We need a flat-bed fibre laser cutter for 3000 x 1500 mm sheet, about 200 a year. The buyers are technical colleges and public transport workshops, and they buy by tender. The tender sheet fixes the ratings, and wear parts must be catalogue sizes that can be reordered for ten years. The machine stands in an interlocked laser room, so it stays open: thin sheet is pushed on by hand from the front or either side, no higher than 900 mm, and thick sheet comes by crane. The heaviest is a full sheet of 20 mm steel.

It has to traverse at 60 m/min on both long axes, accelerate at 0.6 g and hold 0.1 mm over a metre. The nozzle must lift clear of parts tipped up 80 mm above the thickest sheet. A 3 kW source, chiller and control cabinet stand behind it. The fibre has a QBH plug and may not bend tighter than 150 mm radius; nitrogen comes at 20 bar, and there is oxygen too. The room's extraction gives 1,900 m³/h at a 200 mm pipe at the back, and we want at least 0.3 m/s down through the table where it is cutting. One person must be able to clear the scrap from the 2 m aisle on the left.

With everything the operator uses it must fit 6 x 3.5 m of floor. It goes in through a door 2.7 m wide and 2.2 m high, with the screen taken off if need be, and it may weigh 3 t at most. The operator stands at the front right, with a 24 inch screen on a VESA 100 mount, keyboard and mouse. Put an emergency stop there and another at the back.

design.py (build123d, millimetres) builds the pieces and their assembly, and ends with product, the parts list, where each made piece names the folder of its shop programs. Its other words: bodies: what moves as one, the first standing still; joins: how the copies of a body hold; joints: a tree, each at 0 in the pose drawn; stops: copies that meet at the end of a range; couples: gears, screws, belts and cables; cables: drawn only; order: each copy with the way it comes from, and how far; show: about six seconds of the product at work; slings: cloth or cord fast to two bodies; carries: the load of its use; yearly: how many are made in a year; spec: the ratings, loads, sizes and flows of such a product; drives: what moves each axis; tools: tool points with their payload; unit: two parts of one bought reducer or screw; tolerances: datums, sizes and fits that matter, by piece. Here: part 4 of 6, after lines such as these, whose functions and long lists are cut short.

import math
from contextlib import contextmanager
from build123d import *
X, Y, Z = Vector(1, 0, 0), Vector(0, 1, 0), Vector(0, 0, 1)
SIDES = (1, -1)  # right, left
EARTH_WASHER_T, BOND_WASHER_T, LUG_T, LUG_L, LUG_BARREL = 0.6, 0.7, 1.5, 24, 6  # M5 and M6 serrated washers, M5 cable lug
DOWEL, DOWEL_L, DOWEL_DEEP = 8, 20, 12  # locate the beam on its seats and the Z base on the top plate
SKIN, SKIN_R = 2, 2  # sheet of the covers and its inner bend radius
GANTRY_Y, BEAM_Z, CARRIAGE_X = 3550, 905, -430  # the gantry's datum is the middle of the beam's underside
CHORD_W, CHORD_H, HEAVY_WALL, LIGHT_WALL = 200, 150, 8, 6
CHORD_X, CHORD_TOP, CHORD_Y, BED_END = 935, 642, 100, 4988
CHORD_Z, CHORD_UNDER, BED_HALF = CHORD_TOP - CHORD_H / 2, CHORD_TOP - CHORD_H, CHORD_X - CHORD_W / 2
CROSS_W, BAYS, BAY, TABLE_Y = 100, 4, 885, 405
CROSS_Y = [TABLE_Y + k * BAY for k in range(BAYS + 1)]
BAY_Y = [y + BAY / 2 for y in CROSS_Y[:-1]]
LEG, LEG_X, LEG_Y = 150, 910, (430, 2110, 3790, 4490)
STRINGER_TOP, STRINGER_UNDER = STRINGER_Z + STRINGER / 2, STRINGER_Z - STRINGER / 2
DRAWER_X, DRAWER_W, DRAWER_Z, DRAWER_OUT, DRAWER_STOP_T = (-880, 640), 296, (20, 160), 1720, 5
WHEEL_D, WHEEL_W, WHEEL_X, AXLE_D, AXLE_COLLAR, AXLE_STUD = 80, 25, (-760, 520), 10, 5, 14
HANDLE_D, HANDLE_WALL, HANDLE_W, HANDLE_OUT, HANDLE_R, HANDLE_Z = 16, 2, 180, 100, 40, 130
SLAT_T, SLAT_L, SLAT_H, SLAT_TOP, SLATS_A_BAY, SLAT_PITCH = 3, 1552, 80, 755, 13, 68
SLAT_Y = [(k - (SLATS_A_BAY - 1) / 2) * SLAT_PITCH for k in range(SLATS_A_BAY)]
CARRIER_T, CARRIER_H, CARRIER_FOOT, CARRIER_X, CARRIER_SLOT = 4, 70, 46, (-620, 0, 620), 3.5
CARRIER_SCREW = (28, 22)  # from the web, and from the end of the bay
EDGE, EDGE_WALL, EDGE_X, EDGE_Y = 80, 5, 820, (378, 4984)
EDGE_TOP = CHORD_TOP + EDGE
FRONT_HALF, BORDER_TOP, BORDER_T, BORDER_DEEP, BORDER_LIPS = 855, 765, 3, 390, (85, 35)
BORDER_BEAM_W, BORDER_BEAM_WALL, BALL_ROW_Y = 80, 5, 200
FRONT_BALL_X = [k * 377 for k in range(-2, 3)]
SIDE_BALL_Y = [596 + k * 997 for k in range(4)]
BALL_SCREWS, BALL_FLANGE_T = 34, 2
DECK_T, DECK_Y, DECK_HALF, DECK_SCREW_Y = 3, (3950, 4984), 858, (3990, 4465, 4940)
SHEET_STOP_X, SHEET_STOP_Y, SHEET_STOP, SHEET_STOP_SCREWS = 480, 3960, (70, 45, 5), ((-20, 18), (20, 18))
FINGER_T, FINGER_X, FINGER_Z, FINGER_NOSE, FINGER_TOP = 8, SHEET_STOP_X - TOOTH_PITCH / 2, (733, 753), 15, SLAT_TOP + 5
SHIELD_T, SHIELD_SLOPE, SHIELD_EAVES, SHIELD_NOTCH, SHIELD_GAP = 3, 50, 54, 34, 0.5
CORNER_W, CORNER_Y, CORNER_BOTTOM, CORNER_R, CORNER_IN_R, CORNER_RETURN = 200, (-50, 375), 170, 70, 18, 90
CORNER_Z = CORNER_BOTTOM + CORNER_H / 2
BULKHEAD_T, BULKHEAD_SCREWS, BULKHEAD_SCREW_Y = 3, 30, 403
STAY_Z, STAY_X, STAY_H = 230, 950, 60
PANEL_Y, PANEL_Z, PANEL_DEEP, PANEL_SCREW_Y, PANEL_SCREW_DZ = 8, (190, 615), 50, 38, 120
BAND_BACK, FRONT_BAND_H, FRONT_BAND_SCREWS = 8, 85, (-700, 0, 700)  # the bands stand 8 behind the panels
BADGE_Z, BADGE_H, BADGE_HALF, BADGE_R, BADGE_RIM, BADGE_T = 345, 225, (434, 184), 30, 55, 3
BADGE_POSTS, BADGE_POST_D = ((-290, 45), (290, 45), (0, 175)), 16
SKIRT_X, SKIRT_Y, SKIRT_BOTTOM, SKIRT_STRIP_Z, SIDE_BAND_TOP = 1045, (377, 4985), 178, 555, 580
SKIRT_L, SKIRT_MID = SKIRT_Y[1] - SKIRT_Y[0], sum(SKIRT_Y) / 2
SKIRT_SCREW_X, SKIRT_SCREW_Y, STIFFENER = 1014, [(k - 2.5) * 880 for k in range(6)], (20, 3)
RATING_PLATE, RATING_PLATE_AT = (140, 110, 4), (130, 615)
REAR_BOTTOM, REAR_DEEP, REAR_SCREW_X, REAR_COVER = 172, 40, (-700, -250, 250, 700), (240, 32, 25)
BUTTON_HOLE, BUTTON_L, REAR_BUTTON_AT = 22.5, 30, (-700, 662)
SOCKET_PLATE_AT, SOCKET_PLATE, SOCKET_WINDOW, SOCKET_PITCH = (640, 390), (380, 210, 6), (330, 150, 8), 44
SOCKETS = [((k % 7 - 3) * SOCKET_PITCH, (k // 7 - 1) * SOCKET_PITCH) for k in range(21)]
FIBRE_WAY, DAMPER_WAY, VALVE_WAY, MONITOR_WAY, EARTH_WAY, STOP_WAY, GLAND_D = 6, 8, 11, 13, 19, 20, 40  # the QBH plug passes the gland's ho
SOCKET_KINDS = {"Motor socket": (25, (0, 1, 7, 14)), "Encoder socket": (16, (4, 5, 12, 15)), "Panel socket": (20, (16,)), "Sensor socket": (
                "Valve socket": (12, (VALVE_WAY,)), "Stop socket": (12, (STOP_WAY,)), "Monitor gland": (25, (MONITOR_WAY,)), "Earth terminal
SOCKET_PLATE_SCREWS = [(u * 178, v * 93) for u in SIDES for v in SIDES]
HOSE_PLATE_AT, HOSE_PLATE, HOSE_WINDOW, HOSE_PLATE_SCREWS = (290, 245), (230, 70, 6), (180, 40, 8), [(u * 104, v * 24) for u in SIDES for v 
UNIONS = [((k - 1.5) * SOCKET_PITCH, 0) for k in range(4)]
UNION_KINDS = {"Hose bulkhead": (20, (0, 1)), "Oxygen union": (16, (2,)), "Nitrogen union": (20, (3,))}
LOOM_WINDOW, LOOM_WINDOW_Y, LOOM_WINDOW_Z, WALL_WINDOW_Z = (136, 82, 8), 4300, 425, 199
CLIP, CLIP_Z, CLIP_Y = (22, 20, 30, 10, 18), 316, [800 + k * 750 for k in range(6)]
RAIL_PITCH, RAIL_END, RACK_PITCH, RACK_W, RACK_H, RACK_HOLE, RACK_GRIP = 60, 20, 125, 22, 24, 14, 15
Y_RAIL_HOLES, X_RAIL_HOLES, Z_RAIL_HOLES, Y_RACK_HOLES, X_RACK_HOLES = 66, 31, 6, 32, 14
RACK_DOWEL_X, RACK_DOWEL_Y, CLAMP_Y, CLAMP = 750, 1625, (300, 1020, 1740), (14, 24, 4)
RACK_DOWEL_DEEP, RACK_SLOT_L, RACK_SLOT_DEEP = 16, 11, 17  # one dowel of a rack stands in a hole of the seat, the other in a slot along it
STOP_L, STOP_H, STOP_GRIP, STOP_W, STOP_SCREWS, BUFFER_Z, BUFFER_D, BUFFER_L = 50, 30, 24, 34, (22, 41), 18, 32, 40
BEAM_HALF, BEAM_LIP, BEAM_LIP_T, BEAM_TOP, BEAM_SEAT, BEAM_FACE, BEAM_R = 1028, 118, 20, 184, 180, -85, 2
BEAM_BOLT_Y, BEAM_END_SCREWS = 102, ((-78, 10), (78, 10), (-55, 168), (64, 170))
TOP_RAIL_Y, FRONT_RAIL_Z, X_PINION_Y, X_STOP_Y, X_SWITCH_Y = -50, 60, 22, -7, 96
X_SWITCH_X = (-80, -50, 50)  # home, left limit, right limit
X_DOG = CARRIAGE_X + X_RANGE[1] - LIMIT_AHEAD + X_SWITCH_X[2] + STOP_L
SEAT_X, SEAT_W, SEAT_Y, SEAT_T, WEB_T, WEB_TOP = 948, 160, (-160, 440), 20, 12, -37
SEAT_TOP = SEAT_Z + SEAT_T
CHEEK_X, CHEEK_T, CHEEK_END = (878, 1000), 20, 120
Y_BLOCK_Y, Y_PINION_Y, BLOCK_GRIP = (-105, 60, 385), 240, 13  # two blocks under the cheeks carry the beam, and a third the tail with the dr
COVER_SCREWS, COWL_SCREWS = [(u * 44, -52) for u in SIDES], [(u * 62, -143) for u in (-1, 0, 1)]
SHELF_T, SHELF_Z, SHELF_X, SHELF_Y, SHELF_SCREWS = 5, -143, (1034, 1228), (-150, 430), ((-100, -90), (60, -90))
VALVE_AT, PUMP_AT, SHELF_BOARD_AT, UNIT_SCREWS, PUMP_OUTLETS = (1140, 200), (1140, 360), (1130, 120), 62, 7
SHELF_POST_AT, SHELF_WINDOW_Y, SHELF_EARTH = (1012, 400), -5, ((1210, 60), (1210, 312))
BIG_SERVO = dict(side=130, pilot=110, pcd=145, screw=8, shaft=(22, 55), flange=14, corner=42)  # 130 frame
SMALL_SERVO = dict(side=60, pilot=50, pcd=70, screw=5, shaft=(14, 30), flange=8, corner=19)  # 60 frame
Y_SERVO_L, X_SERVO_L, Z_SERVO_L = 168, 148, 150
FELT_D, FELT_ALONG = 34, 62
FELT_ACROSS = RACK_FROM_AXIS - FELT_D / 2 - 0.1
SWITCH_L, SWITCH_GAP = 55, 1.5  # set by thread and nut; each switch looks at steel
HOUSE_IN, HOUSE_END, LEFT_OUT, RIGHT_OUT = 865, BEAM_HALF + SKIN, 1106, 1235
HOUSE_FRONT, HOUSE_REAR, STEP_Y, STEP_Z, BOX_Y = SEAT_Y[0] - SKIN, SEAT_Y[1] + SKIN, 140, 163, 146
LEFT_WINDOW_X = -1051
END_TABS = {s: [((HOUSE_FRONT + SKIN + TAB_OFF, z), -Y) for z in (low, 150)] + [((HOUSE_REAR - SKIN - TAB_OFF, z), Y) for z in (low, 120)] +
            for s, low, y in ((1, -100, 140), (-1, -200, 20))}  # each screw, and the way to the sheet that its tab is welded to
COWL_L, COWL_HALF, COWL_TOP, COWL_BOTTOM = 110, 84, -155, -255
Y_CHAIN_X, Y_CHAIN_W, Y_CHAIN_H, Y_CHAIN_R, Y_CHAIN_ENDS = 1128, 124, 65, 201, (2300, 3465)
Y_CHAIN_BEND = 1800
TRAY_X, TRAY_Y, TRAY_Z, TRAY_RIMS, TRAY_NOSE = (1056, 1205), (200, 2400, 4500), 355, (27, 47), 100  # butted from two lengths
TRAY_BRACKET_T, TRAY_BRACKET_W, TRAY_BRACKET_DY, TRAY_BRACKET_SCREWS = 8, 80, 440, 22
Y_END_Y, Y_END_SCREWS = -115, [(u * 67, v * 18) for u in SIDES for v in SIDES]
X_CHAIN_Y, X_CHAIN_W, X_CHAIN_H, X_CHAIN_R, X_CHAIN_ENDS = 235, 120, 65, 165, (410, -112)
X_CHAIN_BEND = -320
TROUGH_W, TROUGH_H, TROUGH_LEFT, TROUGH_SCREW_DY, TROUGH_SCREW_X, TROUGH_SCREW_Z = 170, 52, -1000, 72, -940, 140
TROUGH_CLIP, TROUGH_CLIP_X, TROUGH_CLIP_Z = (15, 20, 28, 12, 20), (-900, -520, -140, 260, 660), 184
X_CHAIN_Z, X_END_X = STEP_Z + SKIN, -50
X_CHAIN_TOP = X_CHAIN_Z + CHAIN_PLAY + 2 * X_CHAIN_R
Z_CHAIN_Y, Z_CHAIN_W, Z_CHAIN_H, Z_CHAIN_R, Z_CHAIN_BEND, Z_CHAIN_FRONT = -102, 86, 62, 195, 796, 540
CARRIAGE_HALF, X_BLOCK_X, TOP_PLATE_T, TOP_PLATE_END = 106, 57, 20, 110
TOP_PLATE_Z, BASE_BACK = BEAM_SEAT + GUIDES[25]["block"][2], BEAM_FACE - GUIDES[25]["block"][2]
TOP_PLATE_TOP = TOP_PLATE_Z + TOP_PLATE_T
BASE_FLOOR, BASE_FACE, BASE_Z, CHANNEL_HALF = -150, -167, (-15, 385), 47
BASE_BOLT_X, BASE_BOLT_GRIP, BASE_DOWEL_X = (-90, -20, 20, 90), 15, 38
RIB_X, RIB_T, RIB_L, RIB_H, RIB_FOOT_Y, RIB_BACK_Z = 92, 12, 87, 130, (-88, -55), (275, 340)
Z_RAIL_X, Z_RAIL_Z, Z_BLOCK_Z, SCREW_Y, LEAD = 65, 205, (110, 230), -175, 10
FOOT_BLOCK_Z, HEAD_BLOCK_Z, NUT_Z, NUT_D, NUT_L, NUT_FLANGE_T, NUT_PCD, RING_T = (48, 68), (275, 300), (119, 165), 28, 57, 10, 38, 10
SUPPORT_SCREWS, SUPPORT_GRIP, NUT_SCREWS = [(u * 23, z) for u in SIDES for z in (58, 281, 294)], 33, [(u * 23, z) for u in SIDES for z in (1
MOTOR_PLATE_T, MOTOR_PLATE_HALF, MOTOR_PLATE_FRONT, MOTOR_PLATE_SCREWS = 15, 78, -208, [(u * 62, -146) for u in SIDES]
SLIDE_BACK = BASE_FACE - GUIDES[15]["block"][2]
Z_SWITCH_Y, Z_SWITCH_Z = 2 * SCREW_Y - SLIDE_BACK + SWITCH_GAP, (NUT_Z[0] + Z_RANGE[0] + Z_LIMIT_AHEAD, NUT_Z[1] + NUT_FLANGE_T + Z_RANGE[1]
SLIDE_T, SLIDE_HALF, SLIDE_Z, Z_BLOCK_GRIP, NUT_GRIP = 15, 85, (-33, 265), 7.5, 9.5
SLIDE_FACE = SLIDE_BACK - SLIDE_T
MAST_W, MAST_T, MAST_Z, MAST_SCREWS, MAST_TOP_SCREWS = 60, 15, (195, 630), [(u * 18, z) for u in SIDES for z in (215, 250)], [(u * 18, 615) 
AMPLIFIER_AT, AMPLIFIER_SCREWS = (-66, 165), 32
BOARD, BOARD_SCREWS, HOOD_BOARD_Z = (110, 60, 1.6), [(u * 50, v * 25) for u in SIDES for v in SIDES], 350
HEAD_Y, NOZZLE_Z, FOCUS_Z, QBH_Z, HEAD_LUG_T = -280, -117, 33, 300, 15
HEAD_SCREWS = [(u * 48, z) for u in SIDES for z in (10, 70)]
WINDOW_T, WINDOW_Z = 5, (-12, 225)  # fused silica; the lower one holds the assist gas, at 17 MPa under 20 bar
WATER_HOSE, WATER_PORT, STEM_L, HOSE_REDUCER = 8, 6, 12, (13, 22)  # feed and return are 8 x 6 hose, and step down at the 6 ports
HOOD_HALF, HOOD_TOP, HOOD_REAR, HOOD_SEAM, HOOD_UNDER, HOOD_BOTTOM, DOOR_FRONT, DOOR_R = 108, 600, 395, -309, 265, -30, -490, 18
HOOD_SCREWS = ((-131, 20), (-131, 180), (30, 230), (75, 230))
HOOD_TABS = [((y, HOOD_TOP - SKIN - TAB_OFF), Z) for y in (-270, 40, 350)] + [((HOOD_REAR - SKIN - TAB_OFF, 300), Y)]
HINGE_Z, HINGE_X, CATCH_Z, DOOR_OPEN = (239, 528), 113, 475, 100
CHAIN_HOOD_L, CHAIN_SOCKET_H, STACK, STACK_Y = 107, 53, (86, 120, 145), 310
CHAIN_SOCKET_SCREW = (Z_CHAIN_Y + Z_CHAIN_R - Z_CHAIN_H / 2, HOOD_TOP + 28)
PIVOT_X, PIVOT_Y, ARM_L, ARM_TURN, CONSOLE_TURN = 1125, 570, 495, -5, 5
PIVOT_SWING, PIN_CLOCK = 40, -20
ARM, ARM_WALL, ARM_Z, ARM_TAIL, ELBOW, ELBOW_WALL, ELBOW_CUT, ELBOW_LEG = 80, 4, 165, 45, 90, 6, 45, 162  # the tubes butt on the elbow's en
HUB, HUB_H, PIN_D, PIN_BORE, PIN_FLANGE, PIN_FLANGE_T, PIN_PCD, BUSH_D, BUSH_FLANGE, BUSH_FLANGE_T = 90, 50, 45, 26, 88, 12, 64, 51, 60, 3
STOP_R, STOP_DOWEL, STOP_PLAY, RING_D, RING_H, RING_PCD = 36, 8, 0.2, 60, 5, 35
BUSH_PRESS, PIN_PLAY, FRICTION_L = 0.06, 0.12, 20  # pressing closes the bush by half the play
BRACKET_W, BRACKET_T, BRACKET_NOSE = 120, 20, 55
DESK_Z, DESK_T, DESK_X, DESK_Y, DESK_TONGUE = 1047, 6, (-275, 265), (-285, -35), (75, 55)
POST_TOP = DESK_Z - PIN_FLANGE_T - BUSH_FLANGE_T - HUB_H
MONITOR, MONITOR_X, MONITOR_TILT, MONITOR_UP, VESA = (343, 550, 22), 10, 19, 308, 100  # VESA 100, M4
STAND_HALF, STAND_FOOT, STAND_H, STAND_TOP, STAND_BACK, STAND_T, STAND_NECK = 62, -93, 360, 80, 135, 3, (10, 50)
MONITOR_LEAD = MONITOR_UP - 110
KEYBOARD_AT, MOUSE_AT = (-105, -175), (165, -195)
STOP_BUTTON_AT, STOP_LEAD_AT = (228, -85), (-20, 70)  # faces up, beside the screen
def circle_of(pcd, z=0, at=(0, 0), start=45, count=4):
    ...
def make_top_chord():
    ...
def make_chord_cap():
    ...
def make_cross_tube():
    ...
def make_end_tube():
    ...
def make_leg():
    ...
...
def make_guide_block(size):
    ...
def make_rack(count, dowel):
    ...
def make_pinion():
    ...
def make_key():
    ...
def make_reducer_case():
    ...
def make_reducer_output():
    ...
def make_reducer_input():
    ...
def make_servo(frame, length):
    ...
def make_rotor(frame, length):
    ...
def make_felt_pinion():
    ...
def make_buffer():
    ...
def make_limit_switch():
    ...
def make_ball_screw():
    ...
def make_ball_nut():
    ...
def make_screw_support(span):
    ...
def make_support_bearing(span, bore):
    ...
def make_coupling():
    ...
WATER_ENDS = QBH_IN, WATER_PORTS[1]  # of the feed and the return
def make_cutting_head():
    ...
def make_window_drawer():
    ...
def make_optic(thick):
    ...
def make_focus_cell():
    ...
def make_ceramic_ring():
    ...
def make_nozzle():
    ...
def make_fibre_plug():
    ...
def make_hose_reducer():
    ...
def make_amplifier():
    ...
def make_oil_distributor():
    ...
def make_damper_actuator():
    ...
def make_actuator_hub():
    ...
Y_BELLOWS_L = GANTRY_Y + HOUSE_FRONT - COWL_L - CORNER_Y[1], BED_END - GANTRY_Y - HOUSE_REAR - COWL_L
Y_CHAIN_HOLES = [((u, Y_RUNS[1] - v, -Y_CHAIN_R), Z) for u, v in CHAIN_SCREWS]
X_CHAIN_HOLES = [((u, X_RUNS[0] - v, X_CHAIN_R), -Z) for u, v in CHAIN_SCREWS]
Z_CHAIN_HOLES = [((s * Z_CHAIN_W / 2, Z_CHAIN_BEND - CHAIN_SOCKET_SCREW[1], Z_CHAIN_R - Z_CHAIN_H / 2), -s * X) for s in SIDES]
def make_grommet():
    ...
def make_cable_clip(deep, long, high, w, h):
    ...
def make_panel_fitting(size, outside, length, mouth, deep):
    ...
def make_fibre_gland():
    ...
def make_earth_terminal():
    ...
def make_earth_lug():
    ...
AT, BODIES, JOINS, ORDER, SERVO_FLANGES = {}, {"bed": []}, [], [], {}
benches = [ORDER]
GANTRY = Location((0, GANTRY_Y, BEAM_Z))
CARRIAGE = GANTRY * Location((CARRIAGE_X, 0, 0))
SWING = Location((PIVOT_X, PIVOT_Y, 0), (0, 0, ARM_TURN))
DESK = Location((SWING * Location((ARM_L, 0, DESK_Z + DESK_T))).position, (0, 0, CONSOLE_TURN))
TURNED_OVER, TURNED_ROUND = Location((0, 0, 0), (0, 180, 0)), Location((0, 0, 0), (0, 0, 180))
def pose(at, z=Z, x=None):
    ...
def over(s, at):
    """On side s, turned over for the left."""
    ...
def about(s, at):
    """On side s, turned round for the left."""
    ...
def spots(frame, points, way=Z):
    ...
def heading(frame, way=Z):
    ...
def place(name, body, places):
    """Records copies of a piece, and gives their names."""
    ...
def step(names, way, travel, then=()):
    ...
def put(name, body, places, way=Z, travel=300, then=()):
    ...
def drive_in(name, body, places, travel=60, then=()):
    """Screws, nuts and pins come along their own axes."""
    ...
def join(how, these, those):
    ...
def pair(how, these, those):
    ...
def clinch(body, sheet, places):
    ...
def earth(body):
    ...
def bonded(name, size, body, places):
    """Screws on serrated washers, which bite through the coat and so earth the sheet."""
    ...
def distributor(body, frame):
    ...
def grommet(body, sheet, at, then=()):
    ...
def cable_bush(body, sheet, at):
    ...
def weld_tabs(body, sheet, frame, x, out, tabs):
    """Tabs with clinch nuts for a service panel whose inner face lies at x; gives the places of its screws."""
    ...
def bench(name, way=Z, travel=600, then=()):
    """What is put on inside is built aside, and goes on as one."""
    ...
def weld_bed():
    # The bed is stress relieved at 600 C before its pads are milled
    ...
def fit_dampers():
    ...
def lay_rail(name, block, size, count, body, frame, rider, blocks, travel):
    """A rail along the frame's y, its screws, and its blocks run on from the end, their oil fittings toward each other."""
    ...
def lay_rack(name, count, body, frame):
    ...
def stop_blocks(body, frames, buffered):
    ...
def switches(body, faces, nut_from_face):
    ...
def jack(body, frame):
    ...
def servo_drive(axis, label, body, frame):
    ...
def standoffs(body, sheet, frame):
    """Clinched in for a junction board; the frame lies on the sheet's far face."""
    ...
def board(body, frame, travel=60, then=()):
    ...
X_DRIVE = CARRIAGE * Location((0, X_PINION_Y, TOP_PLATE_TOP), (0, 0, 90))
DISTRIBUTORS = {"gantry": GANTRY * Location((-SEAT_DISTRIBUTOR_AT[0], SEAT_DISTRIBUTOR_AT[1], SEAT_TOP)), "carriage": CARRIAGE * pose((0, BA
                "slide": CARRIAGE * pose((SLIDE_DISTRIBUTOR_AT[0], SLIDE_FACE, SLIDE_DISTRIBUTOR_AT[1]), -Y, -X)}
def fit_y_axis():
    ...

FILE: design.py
def fit_beam():
    dowels = drive_in("Locating dowel", "gantry", spots(GANTRY, [(s * x, 0, -DOWEL_DEEP) for s in SIDES for x in CHEEK_X]), 30)
    pair("press", dowels, [f"Seat cheek-{k + 1}" for k in range(len(dowels))])
    beam = put("Beam", "gantry", GANTRY)
    drive_in("Beam bolt", "gantry", spots(GANTRY, [(s * x, v * BEAM_BOLT_Y, BEAM_LIP_T) for s in SIDES for x in CHEEK_X for v in SIDES]))
    blocks = [CARRIAGE_X + s * X_BLOCK_X for s in SIDES]
    lay_rail("X rail", "X block", 25, X_RAIL_HOLES, "gantry", GANTRY * pose((0, TOP_RAIL_Y, BEAM_SEAT), Z, Y), "carriage", [-x for x in blocks], 750)
    lay_rail("X rail", "X block", 25, X_RAIL_HOLES, "gantry", GANTRY * pose((0, BEAM_FACE, FRONT_RAIL_Z), -Y, Z), "carriage", [-x for x in blocks], 750)
    rack = lay_rack("X rack", X_RACK_HOLES, "gantry", GANTRY * pose((0, X_RACK_Y, BEAM_TOP), Z, Y))
    pair("press", drive_in("Rack dowel", "gantry", spots(GANTRY, [(s * RACK_DOWEL_X, X_RACK_Y + RACK_HOLE, BEAM_TOP - RACK_DOWEL_DEEP) for s in SIDES])), beam + rack)
    stop_blocks("gantry", [GANTRY * pose((s * X_STOP, X_STOP_Y, BEAM_TOP), Z, s * X) for s in (-1, 1)], True)
    stop_blocks("gantry", [GANTRY * pose((s * X_DOG, X_SWITCH_Y, BEAM_TOP), Z, -s * X) for s in SIDES], False)
    for s in SIDES:
        put("Beam end plate", "gantry", GANTRY * Location((s * BEAM_HALF - SKIN * (s < 0), 0, 0)), s * X, 100)
        drive_in("Cover screw", "gantry", spots(GANTRY, [(s * HOUSE_END, y, z) for y, z in BEAM_END_SCREWS], s * X))


AXIS = CARRIAGE * Location((0, SCREW_Y, 0))
HEAD = CARRIAGE * Location((0, HEAD_Y, 0))
HOOD_BOARD = CARRIAGE * pose((0, HOOD_REAR, HOOD_BOARD_Z), -Y, X)
Z_SERVO = AXIS * Location((0, 0, BASE_Z[1] + MOTOR_PLATE_T), (0, 0, 90))


def from_front(points, y):
    return spots(CARRIAGE, [(x, y, z) for x, z in points], -Y)


def fit_carriage():
    with bench("carriage top"):
        plate = put("Top plate", "carriage", CARRIAGE * Location((0, 0, TOP_PLATE_Z)))
        join("press", plate, drive_in("Locating dowel", "carriage", from_front([(s * BASE_DOWEL_X, TOP_PLATE_MID) for s in SIDES], BASE_BACK + DOWEL_DEEP), 30))
        put("Carriage rib", "carriage", [CARRIAGE * Location((s * RIB_X, BASE_BACK, TOP_PLATE_TOP)) for s in SIDES])
        drive_in("Rail screw", "carriage", spots(CARRIAGE, [(s * RIB_X, y, TOP_PLATE_TOP - BLOCK_GRIP) for s in SIDES for y in RIB_FOOT_Y], -Z))
        stop_blocks("carriage", [CARRIAGE * pose((s * CARRIAGE_HALF, X_STOP_Y, TOP_PLATE_Z), -Z, -s * X) for s in (-1, 1)], False)
        put("Felt pinion", "carriage", CARRIAGE * Location((FELT_ALONG, X_PINION_Y + FELT_ACROSS, TOP_PLATE_Z)), -Z, 40)
    drive_in("Block screw", "carriage", spots(CARRIAGE, [(x, y, TOP_PLATE_Z + BLOCK_GRIP) for x, y in X_BLOCK_HOLES["top"]]))
    jack("carriage", X_DRIVE)
    earth("carriage")
    face = BEAM_TOP + STOP_H + SWITCH_GAP
    switches("carriage", spots(CARRIAGE, [(x, X_SWITCH_Y, face) for x in X_SWITCH_X]), TOP_PLATE_TOP - face)
    servo_drive("X", "X", "carriage", X_DRIVE)
    with bench("Z base", -Y, 300):
        put("Z base", "carriage", CARRIAGE)
        distributor("carriage", DISTRIBUTORS["carriage"])
        switches("carriage", spots(CARRIAGE, [(0, Z_SWITCH_Y, z) for z in Z_SWITCH_Z], Y), BASE_BACK - Z_SWITCH_Y)
    drive_in("Block screw", "carriage", from_front(X_BLOCK_HOLES["front"], BASE_BACK - BLOCK_GRIP))
    drive_in("Rail screw", "carriage", from_front([(s * RIB_X, z) for s in SIDES for z in RIB_BACK_Z], BASE_BACK - BLOCK_GRIP))
    drive_in("Base bolt", "carriage", from_front([(x, TOP_PLATE_MID) for x in BASE_BOLT_X], BASE_BACK - BASE_BOLT_GRIP))
    for s in SIDES:
        lay_rail("Z rail", "Z block", 15, Z_RAIL_HOLES, "carriage", CARRIAGE * pose((s * Z_RAIL_X, BASE_FACE, Z_RAIL_Z), -Y, X), "slide", [z - Z_RAIL_Z for z in Z_BLOCK_Z], 330)
    with bench("ball screw", -Y, 200):
        screw = place("Ball screw", "Z screw", AXIS)
        step(screw + place("Ball nut", "slide", AXIS * Location((0, 0, NUT_Z[1]))), Z, 100)
        put("Nut housing", "slide", AXIS * Location((0, 0, NUT_Z[0])), -Z, 120)
        drive_in("Nut screw", "slide", spots(AXIS, circle_of(NUT_PCD, NUT_Z[1] + NUT_FLANGE_T)), 30)
        for name, z, way in (("Lower", FOOT_BLOCK_Z[1], -Z), ("Upper", HEAD_BLOCK_Z[0] - RING_T, Z)):
            with bench(name + " support", way, 120):
                support, bearing = place(name + " support", "carriage", AXIS), place(name + " bearing", "Z screw", AXIS)
                step(support + bearing, Z, 50)
                join("glue", support, put("Stop ring", "carriage", AXIS * Location((0, 0, z)), -way, 30))
            join("press", bearing, screw)  # a push fit; the lock nut holds the upper bearing, and a circlip that is not drawn the lower
        drive_in("Lock nut", "Z screw", spots(AXIS, [(0, 0, HEAD_BLOCK_Z[1])]), 70)
        coupling = put("Coupling", "Z screw", AXIS, Z, 40)
    drive_in("Support screw", "carriage", from_front(SUPPORT_SCREWS, BASE_FLOOR - SUPPORT_GRIP))
    put("Motor plate", "carriage", CARRIAGE * Location((0, 0, BASE_Z[1])), Z, 100)
    drive_in("Base bolt", "carriage", spots(CARRIAGE, [(*at, BASE_Z[1] + MOTOR_PLATE_T) for at in MOTOR_PLATE_SCREWS]))
    rotor = place("Z rotor", "Z screw", Z_SERVO)
    step(place("Z servo", "carriage", Z_SERVO) + rotor, Z, 100)
    join("clamp", coupling, screw + rotor)
    drive_in("Z servo screw", "carriage", spots(Z_SERVO, circle_of(SMALL_SERVO["pcd"], SMALL_SERVO["flange"])))
    put("Slide plate", "slide", CARRIAGE * Location((0, SLIDE_FACE, 0)), -Y, 100)
    drive_in("Small screw", "slide", from_front(Z_BLOCK_HOLES, SLIDE_BACK - Z_BLOCK_GRIP))
    drive_in("Nut screw", "slide", from_front(NUT_SCREWS, SLIDE_BACK - NUT_GRIP))
    put("Chain mast", "slide", CARRIAGE * Location((0, SLIDE_FACE, MAST_Z[0])), -Y, 100)
    drive_in("Rail screw", "slide", from_front(MAST_SCREWS, SLIDE_FACE - MAST_T))
    earth("slide")
    put("Amplifier", "slide", CARRIAGE * Location((AMPLIFIER_AT[0], SLIDE_FACE, AMPLIFIER_AT[1])), -Y, 100)
    drive_in("Small screw", "slide", from_front([(AMPLIFIER_AT[0], AMPLIFIER_AT[1] + v * AMPLIFIER_SCREWS) for v in SIDES], SLIDE_FACE - 3))
    distributor("slide", DISTRIBUTORS["slide"])
    head = place("Cutting head", "slide", HEAD)
    inside = [("Window drawer", "slide", 0), ("Ceramic ring", "slide", 0), ("Nozzle", "slide", NOZZLE_Z), *(("Window", "slide", z) for z in WINDOW_Z), ("Lens", "slide", 150), ("Lens", "focus", FOCUS_Z - 4), ("Focus cell", "focus", FOCUS_Z)]
    step(head + [place(name, body, HEAD * Location((0, 0, z)))[0] for name, body, z in inside], -Y, 150)
    drive_in("Rail screw", "slide", from_front(HEAD_SCREWS, SLIDE_FACE - HEAD_LUG_T))
    plug = put("Fibre plug", "slide", HEAD * Location((0, 0, QBH_Z)), Z, 60)
    join("clamp", head, plug)  # the QBH socket locks it by a bayonet ring
    pair("press", plug + head, drive_in("Hose reducer", "slide", spots(HEAD, WATER_ENDS), 30))  # pushed in, and held by the ports' collets


def skirt_screws(s, x, z, way):
    drive_in("Cover screw", "bed", spots(Location(), [(s * x, SKIRT_MID + y, z) for y in SKIRT_SCREW_Y], way), 30)


SOCKET_FACE, HOSE_FACE, REAR_BUTTON = (Location((x, BED_END + SKIN, z)) for x, z in (SOCKET_PLATE_AT, HOSE_PLATE_AT, REAR_BUTTON_AT))


def stop_button(body, frame, t):
    drive_in("Stop button", body, [frame], 70)
    drive_in("Button nut", body, spots(frame, [(0, 0, -t)], -Z), 55)


def hang_covers():
    for s in SIDES:
        name = "Right skirt" if s > 0 else "Left skirt"
        with bench(name.lower(), s * X, 300):
            skirt = put(name, "bed", about(s, (SKIRT_X, SKIRT_MID, CHORD_UNDER)))
            join("weld", skirt, put("Skirt stiffener", "bed", about(-s, (SKIN - SKIRT_X, SKIRT_MID, SKIRT_BOTTOM + 4)), -s * X, 60))  # stitched
            if s > 0:
                grommet("bed", skirt, Location((SKIRT_X, LOOM_WINDOW_Y, LOOM_WINDOW_Z)))
                join("glue", skirt, put("Cable clip", "bed", [Location((SKIRT_X - SKIN, y, CLIP_Z)) for y in CLIP_Y], -X, 60))
        skirt_screws(s, SKIRT_SCREW_X, CHORD_UNDER - SKIN, -Z)
        put("Side band", "bed", about(s, (CHORD_X + CHORD_W / 2, SKIRT_MID, CHORD_Z)), s * X)
        skirt_screws(s, CHORD_X + CHORD_W / 2 + SKIN, CHORD_Z, s * X)
        put("Upper skirt", "bed", about(s, (SKIRT_X, SKIRT_MID, CHORD_TOP)), s * X, 200)
        skirt_screws(s, SKIRT_SCREW_X, CHORD_TOP + SKIN, Z)
        with bench(("right" if s > 0 else "left") + " corner", -Y, 550):
            cover = put("Corner cover", "bed", over(s, (FRONT_HALF, 0, CORNER_Z)))
            bulkhead = put("Corner bulkhead", "bed", Location((s * (FRONT_HALF + CORNER_W / 2), CORNER_Y[1], CHORD_TOP)), Y, 100)
            stay = put("Corner stay", "bed", over(s, (STAY_X, LEG_Y[0] - LEG / 2, STAY_Z)), Y, 100)
            lid = put("Corner lid", "bed", over(s, (FRONT_HALF, 0, BORDER_TOP - SKIN / 2)), Z, 50)
            join("weld", cover, bulkhead + stay + lid)
            join("weld", lid, bulkhead)
            clinch("bed", cover, spots(Location(), [(s * (FRONT_HALF + SKIN), PANEL_SCREW_Y, CORNER_Z + v * PANEL_SCREW_DZ) for v in SIDES], s * X))
            if s > 0:
                join("glue", cover, put("Rating plate", "bed", Location((FRONT_HALF + CORNER_W, *RATING_PLATE_AT)), X, 30))
        drive_in("Bracket screw", "bed", spots(Location(), [(s * (FRONT_HALF + CORNER_W / 2) + u * BULKHEAD_SCREWS, BULKHEAD_SCREW_Y, CHORD_TOP + BULKHEAD_T) for u in SIDES])
                 + spots(Location(), [(s * STAY_X, LEG_Y[0] - LEG / 2 - BULKHEAD_T, STAY_Z)], -Y), 30)
    badge = Location((0, PANEL_Y, BADGE_Z))
    with bench("front panel", -Y, 200):
        panel = put("Front panel", "bed", Location((0, PANEL_Y, PANEL_Z[0])))
        join("weld", panel, put("Badge rim", "bed", badge, -Y, 100))
        clinch("bed", panel, spots(Location(), [(x, PANEL_SCREW_Y, PANEL_Z[1] - SKIN) for x in FRONT_BAND_SCREWS], -Z))
        with bench("badge", -Y, 100):
            plate = put("Badge plate", "bed", badge * Location((0, -BADGE_RIM, 0)))
            join("weld", plate, put("Badge post", "bed", spots(badge, [(x, -BADGE_RIM, z) for x, z in BADGE_POSTS], Y), Y, 50))
        drive_in("Cover screw", "bed", spots(badge, [(x, SKIN, z) for x, z in BADGE_POSTS], Y))
        put("Front band", "bed", Location((0, PANEL_Y, PANEL_Z[1])), Z, 50)
        drive_in("Panel screw", "bed", spots(Location(), [(x, PANEL_SCREW_Y, PANEL_Z[1] + SKIN) for x in FRONT_BAND_SCREWS]), 30)
    drive_in("Panel screw", "bed", [pose((s * (FRONT_HALF - SKIN), PANEL_SCREW_Y, CORNER_Z + v * PANEL_SCREW_DZ), -s * X) for s in SIDES for v in SIDES], 30, (Y * 50, Z * 600))
    put("Border", "bed", Location((0, 0, BORDER_TOP)), Z, 150)
    with bench("rear deck", Z, 60, [Y * 1150]):
        deck = put("Rear deck", "bed", Location((0, DECK_Y[0], EDGE_TOP)))
        holes_at = [(s * SHEET_STOP_X + u, SHEET_STOP_Y + v) for s in SIDES for u, v in SHEET_STOP_SCREWS]
        clinch("bed", deck, spots(Location(), [(*at, EDGE_TOP) for at in holes_at], -Z))
        for s, hand in zip(SIDES, ("right", "left")):
            with bench(hand + " sheet stop", Z, 50):
                stop = put("Sheet stop", "bed", Location((s * SHEET_STOP_X, SHEET_STOP_Y, EDGE_TOP + DECK_T)))
                join("weld", stop, put("Stop finger", "bed", Location((s * FINGER_X, SHEET_STOP_Y, FINGER_TOP)), -Y, 50))
        drive_in("Plate screw", "bed", spots(Location(), [(*at, EDGE_TOP + DECK_T + SHEET_STOP[2]) for at in holes_at]))
    drive_in("Panel screw", "bed", spots(Location(), [(s * EDGE_X, y, EDGE_TOP + DECK_T) for s in SIDES for y in DECK_SCREW_Y]), 30)
    with bench("rear panel", Y, 200):
        panel = put("Rear panel", "bed", Location((0, BED_END + SKIN, REAR_BOTTOM)) * TURNED_ROUND)
        join("weld", panel, put("Rear cover", "bed", Location((0, BED_END + SKIN - REAR_DEEP / 2, BORDER_TOP)), Z, 50))
        for plate, face, size, screws, places, kinds in (("Socket plate", SOCKET_FACE, SOCKET_PLATE, SOCKET_PLATE_SCREWS, SOCKETS, SOCKET_KINDS), ("Hose plate", HOSE_FACE, HOSE_PLATE, HOSE_PLATE_SCREWS, UNIONS, UNION_KINDS)):
            clinch("bed", panel, spots(face, [(u, -SKIN, v) for u, v in screws], -Y))
            put(plate, "bed", face, Y, 50)
            bonded("Plate screw", 5, "bed", spots(face, [(u, size[2], v) for u, v in screws], Y))
            for name, (_, ways) in kinds.items():
                drive_in(name, "bed", spots(face, [(places[k][0], size[2], places[k][1]) for k in ways], Y))
        stop_button("bed", REAR_BUTTON * pose((0, 0, 0), Y), SKIN)
        drive_in("Fibre gland", "bed", spots(SOCKET_FACE, [(SOCKETS[FIBRE_WAY][0], SOCKET_PLATE[2], SOCKETS[FIBRE_WAY][1])], Y))
        drive_in("Gland nut", "bed", spots(SOCKET_FACE, [(SOCKETS[FIBRE_WAY][0], 0, SOCKETS[FIBRE_WAY][1])], -Y), 30)
    bonded("Cover screw", 6, "bed", spots(Location(), [(x, BED_END + SKIN, CHORD_Z) for x in REAR_SCREW_X], Y))


def fit_side_chain():
    brackets = [(a + b) / 2 + dy for a, b in zip(LEG_Y[:2], LEG_Y[1:]) for dy in (-TRAY_BRACKET_DY, TRAY_BRACKET_DY)] + [(LEG_Y[2] + LEG_Y[3]) / 2]
    for name, start, end in zip(("Front chain tray", "Rear chain tray"), TRAY_Y, TRAY_Y[1:]):
        with bench(name.lower(), X, 400):
            at = Location((TRAY_X[0], start, TRAY_Z))
            tray = put(name, "bed", at)
            join("weld", tray, put("Tray bracket", "bed", [Location((LEG_X, y, STRINGER_UNDER)) for y in brackets if start < y < end], -Z, 50))
            if start == TRAY_Y[0]:
                join("weld", tray, put("Tray nose", "bed", at, -Y, 150))
    bonded("Tray screw", 6, "bed", spots(Location(), [(LEG_X + u * TRAY_BRACKET_SCREWS, y, STRINGER_UNDER - TRAY_BRACKET_T) for y in brackets for u in SIDES], -Z))
    frame = Location((Y_CHAIN_X, Y_CHAIN_BEND, TRAY_Z + Y_CHAIN_R))
    step(place("Y chain", "bed", frame) + place("Y chain end", "gantry", GANTRY * Location((Y_CHAIN_X, Y_END_Y, SHELF_Z))), Z, 500)
    drive_in("Chain screw", "bed", [frame * pose(Vector(at) - way * SKIN, -way) for at, way in Y_CHAIN_HOLES], 30)
    shelf = GANTRY * Location((0, 0, SHELF_Z))
    put("Shelf post", "gantry", GANTRY * Location((*SHELF_POST_AT, SEAT_TOP)), Z, 60)
    with bench("valve shelf", X, 300):
        plate = put("Valve shelf", "gantry", shelf)
        standoffs("gantry", plate, shelf * Location((*SHELF_BOARD_AT, 0)))
        board("gantry", shelf * Location((*SHELF_BOARD_AT, 0)))
        grommet("gantry", plate, shelf * pose((Y_CHAIN_X, SHELF_WINDOW_Y, SHELF_T), Y, Z))
        earth("gantry")
        for name, (x, y) in (("Gas valves", VALVE_AT), ("Oil pump", PUMP_AT)):
            put(name, "gantry", shelf * Location((x, y, SHELF_T)), Z, 100)
            drive_in("Panel screw", "gantry", spots(shelf, [(x + s * UNIT_SCREWS, y, SHELF_T + 4) for s in SIDES]), 30)
    drive_in("Bracket screw", "gantry", spots(GANTRY, [(CHEEK_X[1] + CHEEK_T / 2 + SHELF_T, y, z) for y, z in SHELF_SCREWS], X), 30)
    drive_in("Post screw", "gantry", spots(shelf, [(*SHELF_POST_AT, SHELF_T)]))
    drive_in("Plate screw", "gantry", spots(shelf, [(Y_CHAIN_X + u, Y_END_Y + v, SHELF_T) for u, v in Y_END_SCREWS]), 30)


def close_gantry():
    cowls = {}
    for s, hand, out in ((1, "Right", RIGHT_OUT), (-1, "Left", LEFT_OUT)):
        with bench(hand.lower() + " housing"):
            wrap = put(hand + " housing", "gantry", GANTRY)
            wall = put(hand + " housing wall", "gantry", GANTRY * Location((s * HOUSE_IN, 0, 0)), -Z, 450)
            join("weld", wrap, wall)
            screws = weld_tabs("gantry", wrap, GANTRY, s * (out - SKIN), s * X, END_TABS[s])
            if s > 0:
                clinch("gantry", wall, spots(GANTRY, [(HOUSE_IN + SKIN, X_CHAIN_Y + v * 50, TROUGH_SCREW_Z) for v in SIDES], X))
                grommet("gantry", wall, GANTRY * Location((HOUSE_IN + SKIN, X_CHAIN_Y, WALL_WINDOW_Z)), [Z * -450])
            else:
                clinch("gantry", wrap, spots(GANTRY, [(TROUGH_SCREW_X, X_CHAIN_Y + v * TROUGH_SCREW_DY, STEP_Z - SKIN) for v in SIDES], -Z))
                grommet("gantry", wrap, GANTRY * pose((LEFT_WINDOW_X, Y_PINION_Y, STEP_Z), -X, Z))
        put(hand + " housing end", "gantry", GANTRY * Location((s * out, 0, 0)), s * X, 50)  # comes off for the drive, the valves and the oil
        bonded("Panel screw", 5, "gantry", screws)
        for y, way in ((HOUSE_FRONT, -1), (HOUSE_REAR, 1)):
            bonded("Cover screw", 6, "gantry", spots(GANTRY, [(s * SEAT_X + x, y, z) for x, z in COVER_SCREWS], way * Y))
            cowls[s, way] = put("Cowl", "gantry", GANTRY * Location((s * SEAT_X, y, COWL_TOP)) * about(-way, (0, 0, 0)), way * Y, 150)
            drive_in("Cover screw", "gantry", spots(GANTRY, [(s * SEAT_X + x, y + way * SKIN, z) for x, z in COWL_SCREWS], way * Y), 30)
    trough = GANTRY * Location((0, X_CHAIN_Y, STEP_Z))
    sheet = put("Trough", "gantry", trough, Z, 400)
    bonded("Panel screw", 5, "gantry", spots(trough, [(TROUGH_SCREW_X, v * TROUGH_SCREW_DY, SKIN) for v in SIDES]) + spots(trough, [(HOUSE_IN - SKIN, v * 50, TROUGH_SCREW_Z - STEP_Z) for v in SIDES], -X))
    join("glue", sheet, put("Trough clip", "gantry", [trough * pose((x, v * (TROUGH_W / 2 - SKIN), TROUGH_CLIP_Z - STEP_Z), Z, v * Y) for v in SIDES for x in TROUGH_CLIP_X], Z, 60))
    x_chain = CARRIAGE * Location((X_CHAIN_BEND, X_CHAIN_Y, X_CHAIN_TOP - X_CHAIN_R), (0, 0, -90))
    step(place("X chain", "carriage", x_chain) + place("X chain end", "gantry", trough * Location((X_END_X, 0, SKIN))), Z, 400)
    drive_in("Panel screw", "gantry", spots(trough, [(X_END_X, v * TROUGH_SCREW_DY, 0) for v in SIDES], -Z), 30)
    seam = CARRIAGE * Location((0, HOOD_SEAM, 0))
    with bench("head cover", Z, 750):
        roof = put("Hood roof", "carriage", CARRIAGE)
        guard = put("Rack guard", "carriage", CARRIAGE, -Z, 50)
        screws = weld_tabs("carriage", roof, CARRIAGE, CARRIAGE_HALF, X, HOOD_TABS)
        left = put("Left hood side", "carriage", CARRIAGE * Location((-HOOD_HALF, 0, 0)), -X, 50)
        join("weld", roof, guard + left + put("Chain socket", "carriage", CARRIAGE * Location((0, CHAIN_SOCKET_SCREW[0], HOOD_TOP)), Z, 50) + put("Vent stack", "carriage", CARRIAGE * Location((0, STACK_Y, HOOD_TOP)), Z, 50))
        join("weld", left, guard + put("Chain bracket", "carriage", CARRIAGE * Location((-HOOD_HALF, X_CHAIN_Y, X_CHAIN_TOP)), -X, 50))
        standoffs("carriage", roof, HOOD_BOARD)
        right = put("Right hood side", "carriage", CARRIAGE * Location((CARRIAGE_HALF, 0, 0)), X, 50)
        bonded("Panel screw", 5, "carriage", screws)
        with bench("door", -Y, 100):
            door = put("Hood door", "door", CARRIAGE)
            join("weld", door, put("Door lid", "door", CARRIAGE * Location((0, 0, HOOD_TOP)), Z, 50))
        hinges = [seam * Location((HINGE_X, 0, z)) for z in HINGE_Z]
        fixed, moving = place("Hinge leaf", "carriage", hinges), place("Door leaf", "door", hinges)
        step(fixed + moving, X, 40)
        at = seam * Location((-HOOD_HALF, 0, CATCH_Z))
        catch, strike = place("Door catch", "carriage", at), place("Catch strike", "door", at)
        step(catch + strike, -X, 40)
        join("weld", fixed, right)
        join("weld", catch, left)
        join("weld", door, moving + strike)
        join("glue", door, put("Door pane", "door", CARRIAGE * Location((0, DOOR_FRONT + SKIN, 0)), -Z, 650))
        board("carriage", HOOD_BOARD, 350, [Z * -450])  # once the cover is welded and coated
    bonded("Plate screw", 5, "carriage", [CARRIAGE * pose((s * HOOD_HALF, y, z), s * X) for s in SIDES for y, z in HOOD_SCREWS])
    drive_in("Chain screw", "carriage", [x_chain * pose(Vector(at) - way * SKIN, -way) for at, way in X_CHAIN_HOLES], 30)
    z_chain = CARRIAGE * pose((0, Z_CHAIN_Y, Z_CHAIN_BEND), Y, X)
    step(place("Z chain", "carriage", z_chain) + place("Z chain end", "slide", CARRIAGE * Location((0, SLIDE_FACE - MAST_T, MAST_TOP_SCREWS[0][1]))), Z, 200)
    drive_in("Chain screw", "carriage", [z_chain * pose(Vector(at) - way * SKIN, -way) for at, way in Z_CHAIN_HOLES], 30)
    for name, up in (("Mast washer", 0), ("Rail screw", 1.6)):
        drive_in(name, "slide", spots(CARRIAGE, [(x, SLIDE_FACE + up, z) for x, z in MAST_TOP_SCREWS], Y), 30)
    for s, side, plate in ((1, right, "Beam end plate-1"), (-1, left, "Beam end plate-2")):
        start = CARRIAGE_X + HOOD_HALF if s > 0 else -BEAM_HALF
        bellows = place("Right beam bellows" if s > 0 else "Left beam bellows", "gantry", GANTRY * pose((start, 0, 0), X, Y))
        benches[-1].append({"put": bellows, "in_place": "opened"})
        join("glue", bellows, side + [plate])
        for name, start, length, way, end in zip(("Front way bellows", "Rear way bellows"), (CORNER_Y[1], BED_END - Y_BELLOWS_L[1]), Y_BELLOWS_L, (-1, 1), (f"Corner bulkhead-{1 + (s < 0)}", "Rear panel-1")):
            bellows = place(name, "bed", pose((s * SEAT_X, start + length * (s < 0), 0), s * Y, -s * X))
            benches[-1].append({"put": bellows, "in_place": "opened"})
            join("glue", bellows, cowls[s, way] + [end])


def ball_transfers(places):
    put("Ball transfer", "bed", places, Z, 60)
    drive_in("Plate screw", "bed", [at for ball in places for at in spots(ball, [(s * BALL_SCREWS, 0, BALL_FLANGE_T) for s in SIDES])], 30)

def lay_table():
    carriers = put("Slat carrier", "bed", [Location((x, y, CHORD_TOP)) for y in BAY_Y for x in CARRIER_X], Z, 150)
    drive_in("Bracket screw", "bed", spots(Location(), [(x + CARRIER_SCREW[0], y + v * (BAY / 2 - CARRIER_SCREW[1]), CHORD_TOP + CARRIER_T) for y in BAY_Y for x in CARRIER_X for v in SIDES]), 30)
    starts = [x + CARRIER_T + SHIELD_GAP for x in CARRIER_X]
    for k, y in enumerate(CROSS_Y[1:-1]):
        for name, along in (("Ridge shield", starts[:-1]), ("End shield", (CARRIER_X[0] - SHIELD_GAP - END_SHIELD_L, starts[-1]))):
            join("rests", put(name, "bed", [Location((x, y, CHORD_TOP)) for x in along], Z, 150), [f"Cross tube-{k + 2}"])
    for k, y in enumerate(BAY_Y):
        slats = put("Slat", "bed", [Location((0, y + dy, SLAT_TOP - SLAT_H)) for dy in SLAT_Y], Z, 100)
        join("rests", slats, carriers[k * len(CARRIER_X):(k + 1) * len(CARRIER_X)])
    ball_transfers([Location((s * EDGE_X, y, EDGE_TOP), (0, 0, 90)) for s in SIDES for y in SIDE_BALL_Y])


WHEELS = {(f"drawer {k + 1}", f"drawer {k + 1} wheel {n + 1}"): pose((x, y + v * DRAWER_W / 2, WHEEL_D / 2), v * Y)
          for k, y in enumerate(BAY_Y) for n, (x, v) in enumerate((x, v) for x in WHEEL_X for v in SIDES)}


def fit_loose_gear():
    ball_transfers([Location((x, BALL_ROW_Y, BORDER_TOP)) for x in FRONT_BALL_X])
    for k, y in enumerate(BAY_Y):
        body = f"drawer {k + 1}"
        wheels = {wheel: at for (drawer, wheel), at in WHEELS.items() if drawer == body}
        with bench(body, -X, DRAWER_OUT):
            tub = put("Drawer", body, Location((0, y, 0)))
            join("weld", tub, put("Drawer handle", body, Location((DRAWER_X[0], y, HANDLE_Z)), -X, 50))
            for wheel, at in wheels.items():
                step(place("Wheel axle", body, at) + place("Drawer wheel", wheel, at), heading(at), 30)
            drive_in("Wheel nut", body, [at * pose((0, 0, -SKIN), -Z) for at in wheels.values()], 30)


def pivot(frame, body):
    """A pin screwed under a plate, with its two stop dowels; the frame lies on the plate's underside."""
    with bench(body + " pivot", -Z, 90):
        pin = put("Pivot pin", body, frame)
        join("press", pin, drive_in("Stop dowel", body, spots(frame, [(u * STOP_R, 0, 0) for u in SIDES], -Z), 30))
    drive_in("Pivot screw", body, spots(frame, circle_of(PIN_PCD, -5.5), -Z), 70)


def hang_console():
    pivot(Location((PIVOT_X, PIVOT_Y, STRINGER_TOP), (0, 0, PIN_CLOCK)), "bed")
    cable_bush("bed", ["Console bracket-1"], Location((PIVOT_X, PIVOT_Y, STRINGER_TOP + BRACKET_T)))
    arm = SWING * Location((0, 0, ARM_Z))
    hubs = [Location((PIVOT_X, PIVOT_Y, ARM_Z + ARM / 2), (0, 0, ARM_TURN)), SWING * Location((ARM_L, 0, POST_TOP))]
    with bench("console arm", -Z, 80):
        tube_ = put("Arm tube", "arm", arm)
        cap = put("Arm cap", "arm", arm * Location((-ARM_TAIL, 0, 0)), heading(arm, -X), 30)
        low = put("Elbow leg", "arm", arm * Location((ARM_L - ELBOW_CUT, 0, 0)), heading(arm, X), 100)
        wedge = put("Elbow wedge", "arm", arm * pose((ARM_L - ELBOW_CUT / 2, 0, ELBOW_CUT / 2), Z - X, X + Z), heading(arm, X), 100)
        high = put("Elbow leg", "arm", arm * pose((ARM_L, 0, ELBOW_CUT), -X, -Z), Z, 100)
        post = put("Console post", "arm", SWING * Location((ARM_L, 0, POST_TOP)), Z, 100)
        hub = put("Pivot hub", "arm", hubs, Z, 60)
        pair("weld", tube_ * 3 + wedge * 2 + post * 2, cap + low + hub[:1] + low + high + high + hub[1:])
        pair("press", hub, put("Pivot bush", "arm", [at * Location((0, 0, HUB_H)) for at in hubs], Z, 70))
    ring = Location((PIVOT_X, PIVOT_Y, STRINGER_TOP - PIN_L), (0, 0, PIN_CLOCK))
    cable_bush("bed", put("Retaining ring", "bed", ring, -Z, 100), ring * pose((0, 0, -RING_H), -Z))
    drive_in("Ring screw", "bed", spots(ring, circle_of(RING_PCD, -RING_H), -Z), 90)
    with bench("console", Z, 120):
        tray = put("Keyboard tray", "console", DESK)
        stand = DESK * Location((MONITOR_X, 0, 0))
        sides = put("Right stand side", "console", stand * Location((STAND_HALF - STAND_T, 0, 0)), Z, 50) + put("Left stand side", "console", stand * Location((-STAND_HALF, 0, 0)), Z, 50)
        face = put("Stand face", "console", stand, heading(stand, -Y), 100)
        join("weld", sides, tray + face)
        pivot(DESK * Location((0, 0, -DESK_T)), "console")
        screen = stand * SCREEN.location
        cable_bush("console", tray, DESK)
        cable_bush("console", face, screen * pose((0, MONITOR_LEAD, -STAND_T), -Z))
        put("Monitor", "console", screen * Location((0, MONITOR_UP, 0)), heading(screen), 50)
        drive_in("Small screw", "console", spots(screen, [(*at, -STAND_T) for at in VESA_HOLES], -Z), 30)
        cable_bush("console", sides[:1], stand * pose((STAND_HALF, *STOP_LEAD_AT), X))
        stop_button("console", DESK * Location((*STOP_BUTTON_AT, 0)), DESK_T)
    drive_in("Friction screw", "arm", [at * pose((0, (PIN_D - PIN_PLAY) / 2 + FRICTION_L, HUB_H / 2), Y) for at in hubs], 30)
    join("rests", put("Keyboard", "console", DESK * Location((*KEYBOARD_AT, 0)), Z, 25) + put("Mouse", "console", DESK * Location((*MOUSE_AT, 0)), Z, 50), tray)


for stage in (weld_bed, fit_dampers, lay_table, fit_y_axis, fit_beam, fit_carriage, hang_covers, fit_side_chain, close_gantry, fit_loose_gear, hang_console):
    stage()


def copies(name, piece):
    return [at * piece for at in AT[name]]


if __name__ == "__main__":
    assembly = Compound(children=[
        *copies("Top chord", make_top_chord()),  # Top chord
        *copies("Cross tube", make_cross_tube()),  # Cross tube
        *copies("End tube", make_end_tube()),  # End tube
        *copies("Chord cap", make_chord_cap()),  # Chord cap
        *copies("Leg", make_leg()),  # Leg
        *copies("Long stringer", make_long_stringer()),  # Long stringer
        *copies("Short stringer", make_short_stringer()),  # Short stringer
        *copies("Frame post", make_frame_post()),  # Frame post
        *copies("Foot plate", make_foot_plate()),  # Foot plate
        *copies("Foot gusset", make_foot_gusset()),  # Foot gusset
        *copies("Skirt prop", make_skirt_prop()),  # Skirt prop
        *copies("Tie", make_tie()),  # Tie
        *copies("Drawer runner", make_drawer_runner()),  # Drawer runner
        *copies("Drawer hood", make_drawer_hood()),  # Drawer hood
        *copies("Drawer stop", make_drawer_stop()),  # Drawer stop
        *copies("Fume duct", make_fume_duct()),  # Fume duct
        *copies("Duct cap", make_duct_cap()),  # Duct cap
        *copies("Hopper", make_hopper()),  # Hopper
        *copies("Hopper side", make_hopper_side()),  # Hopper side
        *copies("Hopper port side", make_hopper_port_side()),  # Hopper port side
        *copies("Fume intake", make_fume_intake()),  # Fume intake
        *copies("Damper plate", make_damper_plate()),  # Damper plate
        *copies("Damper spindle", make_damper_spindle()),  # Damper spindle
        *copies("Damper blade", make_damper_blade()),  # Damper blade
        *copies("Damper actuator", make_damper_actuator()),  # Damper actuator
        *copies("Actuator hub", make_actuator_hub()),  # Actuator hub
        *copies("Table edge", make_table_edge()),  # Table edge
        *copies("Rail pad", make_rail_pad()),  # Rail pad
        *copies("Mirrored rail pad", make_mirrored_rail_pad()),  # Mirrored rail pad
        *copies("Limit dog", make_limit_dog()),  # Limit dog
        *copies("Side stop", make_side_stop()),  # Side stop
        *copies("Border beam", make_border_beam()),  # Border beam
        *copies("Console bracket", make_console_bracket()),  # Console bracket
        *copies("Earth lock washer", make_ring(5.3, 10, EARTH_WASHER_T)),  # Earth lock washer
        *copies("Bonding washer", make_ring(6.4, 11, BOND_WASHER_T)),  # Bonding washer
        *copies("Earth lug", make_earth_lug()),  # Earth lug
        *copies("Earth screw", make_cap_screw(5, 8)),  # Earth screw
        *copies("Levelling screw", make_levelling_screw()),  # Levelling screw
        *copies("Foot nut", make_nut(24, 36, 21.5)),  # Foot nut
        *copies("Foot pad", make_foot_pad()),  # Foot pad
        *copies("Slat carrier", make_slat_carrier()),  # Slat carrier
        *copies("Ridge shield", make_ridge_shield()),  # Ridge shield
        *copies("End shield", make_end_shield()),  # End shield
        *copies("Bracket screw", make_cap_screw(8, 16)),  # Bracket screw
        *copies("Slat", make_slat()),  # Slat
        *copies("Y rail", make_rail(25, Y_RAIL_HOLES)),  # Y rail
        *copies("Rail screw", make_cap_screw(6, 25)),  # Rail screw
        *copies("Y block", make_guide_block(25)),  # Y block
        *copies("Rail clamp", make_rail_clamp()),  # Rail clamp
        *copies("Clamp screw", make_countersunk_screw(5, 12)),  # Clamp screw
        *copies("Y rack", make_rack(Y_RACK_HOLES, RACK_DOWEL_Y)),  # Y rack
        *copies("Rack dowel", make_dowel(8, 40)),  # Rack dowel
        *copies("Stop block", make_stop_block()),  # Stop block
        *copies("Stop screw", make_cap_screw(6, 35)),  # Stop screw
        *copies("Buffer", make_buffer()),  # Buffer
        *copies("Right seat base", make_right_seat_base()),  # Right seat base
        *copies("Seat cheek", make_seat_cheek()),  # Seat cheek
        *copies("Seat cross web", make_seat_cross_web()),  # Seat cross web
        *copies("Seat end web", make_seat_end_web()),  # Seat end web
        *copies("Felt pinion", make_felt_pinion()),  # Felt pinion
        *copies("Block screw", make_cap_screw(6, 20)),  # Block screw
        *copies("Jack block", make_jack_block()),  # Jack block
        *copies("Jack block screw", make_cap_screw(5, 25)),  # Jack block screw
        *copies("Jack screw", make_set_screw(6, 30)),  # Jack screw
        *copies("Jack nut", make_nut(6, 10, 3.2)),  # Jack nut
        *copies("Limit switch", make_limit_switch()),  # Limit switch
        *copies("Switch nut", make_nut(12, 18, 6)),  # Switch nut
        *copies("Reducer plate", make_reducer_plate()),  # Reducer plate
        *copies("Reducer input", make_reducer_input()),  # Reducer input
        *copies("Reducer output", make_reducer_output()),  # Reducer output
        *copies("Reducer", make_reducer_case()),  # Reducer
        *copies("Reducer screw", make_cap_screw(6, 16)),  # Reducer screw
        *copies("Key", make_key()),  # Key
        *copies("Y pinion", make_pinion()),  # Y pinion
        *copies("Pinion screw", make_cap_screw(8, 25)),  # Pinion screw
        *copies("Y rotor", make_rotor(BIG_SERVO, Y_SERVO_L)),  # Y rotor
        *copies("Y servo", make_servo(BIG_SERVO, Y_SERVO_L)),  # Y servo
        *copies("Hub screw", make_cap_screw(5, 16)),  # Hub screw
        *copies("Servo screw", make_cap_screw(8, 25)),  # Servo screw
        *copies("Mount washer", make_ring(8.4, 16, 1.6)),  # Mount washer
        *copies("Mount screw", make_cap_screw(8, 30)),  # Mount screw
        *copies("Left seat base", make_left_seat_base()),  # Left seat base
        *copies("Oil distributor", make_oil_distributor()),  # Oil distributor
        *copies("Locating dowel", make_dowel(DOWEL, DOWEL_L)),  # Locating dowel
        *copies("Beam", make_beam()),  # Beam
        *copies("Beam bolt", make_cap_screw(10, 40)),  # Beam bolt
        *copies("X rail", make_rail(25, X_RAIL_HOLES)),  # X rail
        *copies("X block", make_guide_block(25)),  # X block
        *copies("X rack", make_rack(X_RACK_HOLES, RACK_DOWEL_X)),  # X rack
        *copies("Beam end plate", make_beam_end_plate()),  # Beam end plate
        *copies("Cover screw", make_button_screw(6, 12)),  # Cover screw
        *copies("Top plate", make_top_plate()),  # Top plate
        *copies("Carriage rib", make_carriage_rib()),  # Carriage rib
        *copies("X pinion", make_pinion()),  # X pinion
        *copies("X rotor", make_rotor(BIG_SERVO, X_SERVO_L)),  # X rotor
        *copies("X servo", make_servo(BIG_SERVO, X_SERVO_L)),  # X servo
        *copies("Z base", make_z_base()),  # Z base
        *copies("Base bolt", make_cap_screw(8, 30)),  # Base bolt
        *copies("Z rail", make_rail(15, Z_RAIL_HOLES)),  # Z rail
        *copies("Z rail screw", make_cap_screw(4, 16)),  # Z rail screw
        *copies("Z block", make_guide_block(15)),  # Z block
        *copies("Ball screw", make_ball_screw()),  # Ball screw
        *copies("Ball nut", make_ball_nut()),  # Ball nut
        *copies("Nut housing", make_nut_housing()),  # Nut housing
        *copies("Nut screw", make_cap_screw(5, 20)),  # Nut screw
        *copies("Lower support", make_screw_support(FOOT_BLOCK_Z)),  # Lower support
        *copies("Lower bearing", make_support_bearing(FOOT_BLOCK_Z, 10)),  # Lower bearing
        *copies("Stop ring", make_ring(17, NUT_D - 1, RING_T)),  # Stop ring
        *copies("Upper support", make_screw_support(HEAD_BLOCK_Z)),  # Upper support
        *copies("Upper bearing", make_support_bearing(HEAD_BLOCK_Z, 12)),  # Upper bearing
        *copies("Lock nut", make_lock_nut()),  # Lock nut
        *copies("Coupling", make_coupling()),  # Coupling
        *copies("Support screw", make_cap_screw(6, 45)),  # Support screw
        *copies("Motor plate", make_motor_plate()),  # Motor plate
        *copies("Z rotor", make_rotor(SMALL_SERVO, Z_SERVO_L)),  # Z rotor
        *copies("Z servo", make_servo(SMALL_SERVO, Z_SERVO_L)),  # Z servo
        *copies("Z servo screw", make_cap_screw(5, 20)),  # Z servo screw
        *copies("Slide plate", make_slide_plate()),  # Slide plate
        *copies("Small screw", make_cap_screw(4, 12)),  # Small screw
        *copies("Chain mast", make_chain_mast()),  # Chain mast
        *copies("Amplifier", make_amplifier()),  # Amplifier
        *copies("Cutting head", make_cutting_head()),  # Cutting head
        *copies("Window drawer", make_window_drawer()),  # Window drawer
        *copies("Ceramic ring", make_ceramic_ring()),  # Ceramic ring
        *copies("Nozzle", make_nozzle()),  # Nozzle
        *copies("Window", make_optic(WINDOW_T)),  # Window
        *copies("Lens", make_optic(8)),  # Lens
        *copies("Focus cell", make_focus_cell()),  # Focus cell
        *copies("Fibre plug", make_fibre_plug()),  # Fibre plug
        *copies("Hose reducer", make_hose_reducer()),  # Hose reducer
        *copies("Right skirt", make_right_skirt()),  # Right skirt
        *copies("Skirt stiffener", make_skirt_stiffener()),  # Skirt stiffener
        *copies("Grommet", make_grommet()),  # Grommet
        *copies("Cable clip", make_cable_clip(*CLIP)),  # Cable clip
        *copies("Side band", make_side_band()),  # Side band
        *copies("Upper skirt", make_upper_skirt()),  # Upper skirt
        *copies("Corner cover", make_corner_cover()),  # Corner cover
        *copies("Corner bulkhead", make_corner_bulkhead()),  # Corner bulkhead
        *copies("Corner stay", make_corner_stay()),  # Corner stay
        *copies("Corner lid", make_corner_lid()),  # Corner lid
        *copies("Rating plate", make_rating_plate()),  # Rating plate
        *copies("Clinch nut", make_clinch_nut()),  # Clinch nut
        *copies("Left skirt", make_left_skirt()),  # Left skirt
        *copies("Front panel", make_front_panel()),  # Front panel
        *copies("Badge rim", make_badge_rim()),  # Badge rim
        *copies("Badge plate", make_badge_plate()),  # Badge plate
        *copies("Badge post", make_badge_post()),  # Badge post
        *copies("Front band", make_front_band()),  # Front band
        *copies("Panel screw", make_button_screw(5, 10)),  # Panel screw
        *copies("Border", make_border()),  # Border
        *copies("Rear deck", make_rear_deck()),  # Rear deck
        *copies("Sheet stop", make_sheet_stop()),  # Sheet stop
        *copies("Stop finger", make_stop_finger()),  # Stop finger
        *copies("Plate screw", make_button_screw(5, 12)),  # Plate screw
        *copies("Rear panel", make_rear_panel()),  # Rear panel
        *copies("Rear cover", make_rear_cover()),  # Rear cover
        *copies("Socket plate", make_socket_plate()),  # Socket plate
        *copies("Hose plate", make_hose_plate()),  # Hose plate
        *copies("Fibre gland", make_fibre_gland()),  # Fibre gland
        *copies("Panel socket", make_panel_fitting(20, 22, 24, 17, 14)),  # Panel socket
        *copies("Motor socket", make_panel_fitting(25, 27, 30, 21, 18)),  # Motor socket
        *copies("Encoder socket", make_panel_fitting(16, 18, 20, 13, 10)),  # Encoder socket
        *copies("Sensor socket", make_panel_fitting(12, 14, 18, 9, 8)),  # Sensor socket
        *copies("Focus socket", make_panel_fitting(16, 16, 24, 11, 12)),  # Focus socket
        *copies("Damper socket", make_panel_fitting(20, 20, 20, 15, 10)),  # Damper socket
        *copies("Valve socket", make_panel_fitting(12, 12, 16, 8, 8)),  # Valve socket
        *copies("Stop socket", make_panel_fitting(12, 12, 20, 7, 10)),  # Stop socket
        *copies("Monitor gland", make_panel_fitting(25, 28, 22, 7, 32)),  # Monitor gland
        *copies("Earth terminal", make_earth_terminal()),  # Earth terminal
        *copies("Hose bulkhead", make_panel_fitting(20, 21, 18, WATER_HOSE, 28)),  # Hose bulkhead
        *copies("Oxygen union", make_panel_fitting(16, 17, 24, 10, 34)),  # Oxygen union
        *copies("Nitrogen union", make_panel_fitting(20, 22, 28, 12, 38)),  # Nitrogen union
        *copies("Gland nut", make_nut(GLAND_D, 46, 6)),  # Gland nut
        *copies("Front chain tray", make_front_chain_tray()),  # Front chain tray
        *copies("Tray bracket", make_tray_bracket()),  # Tray bracket
        *copies("Tray nose", make_tray_nose()),  # Tray nose
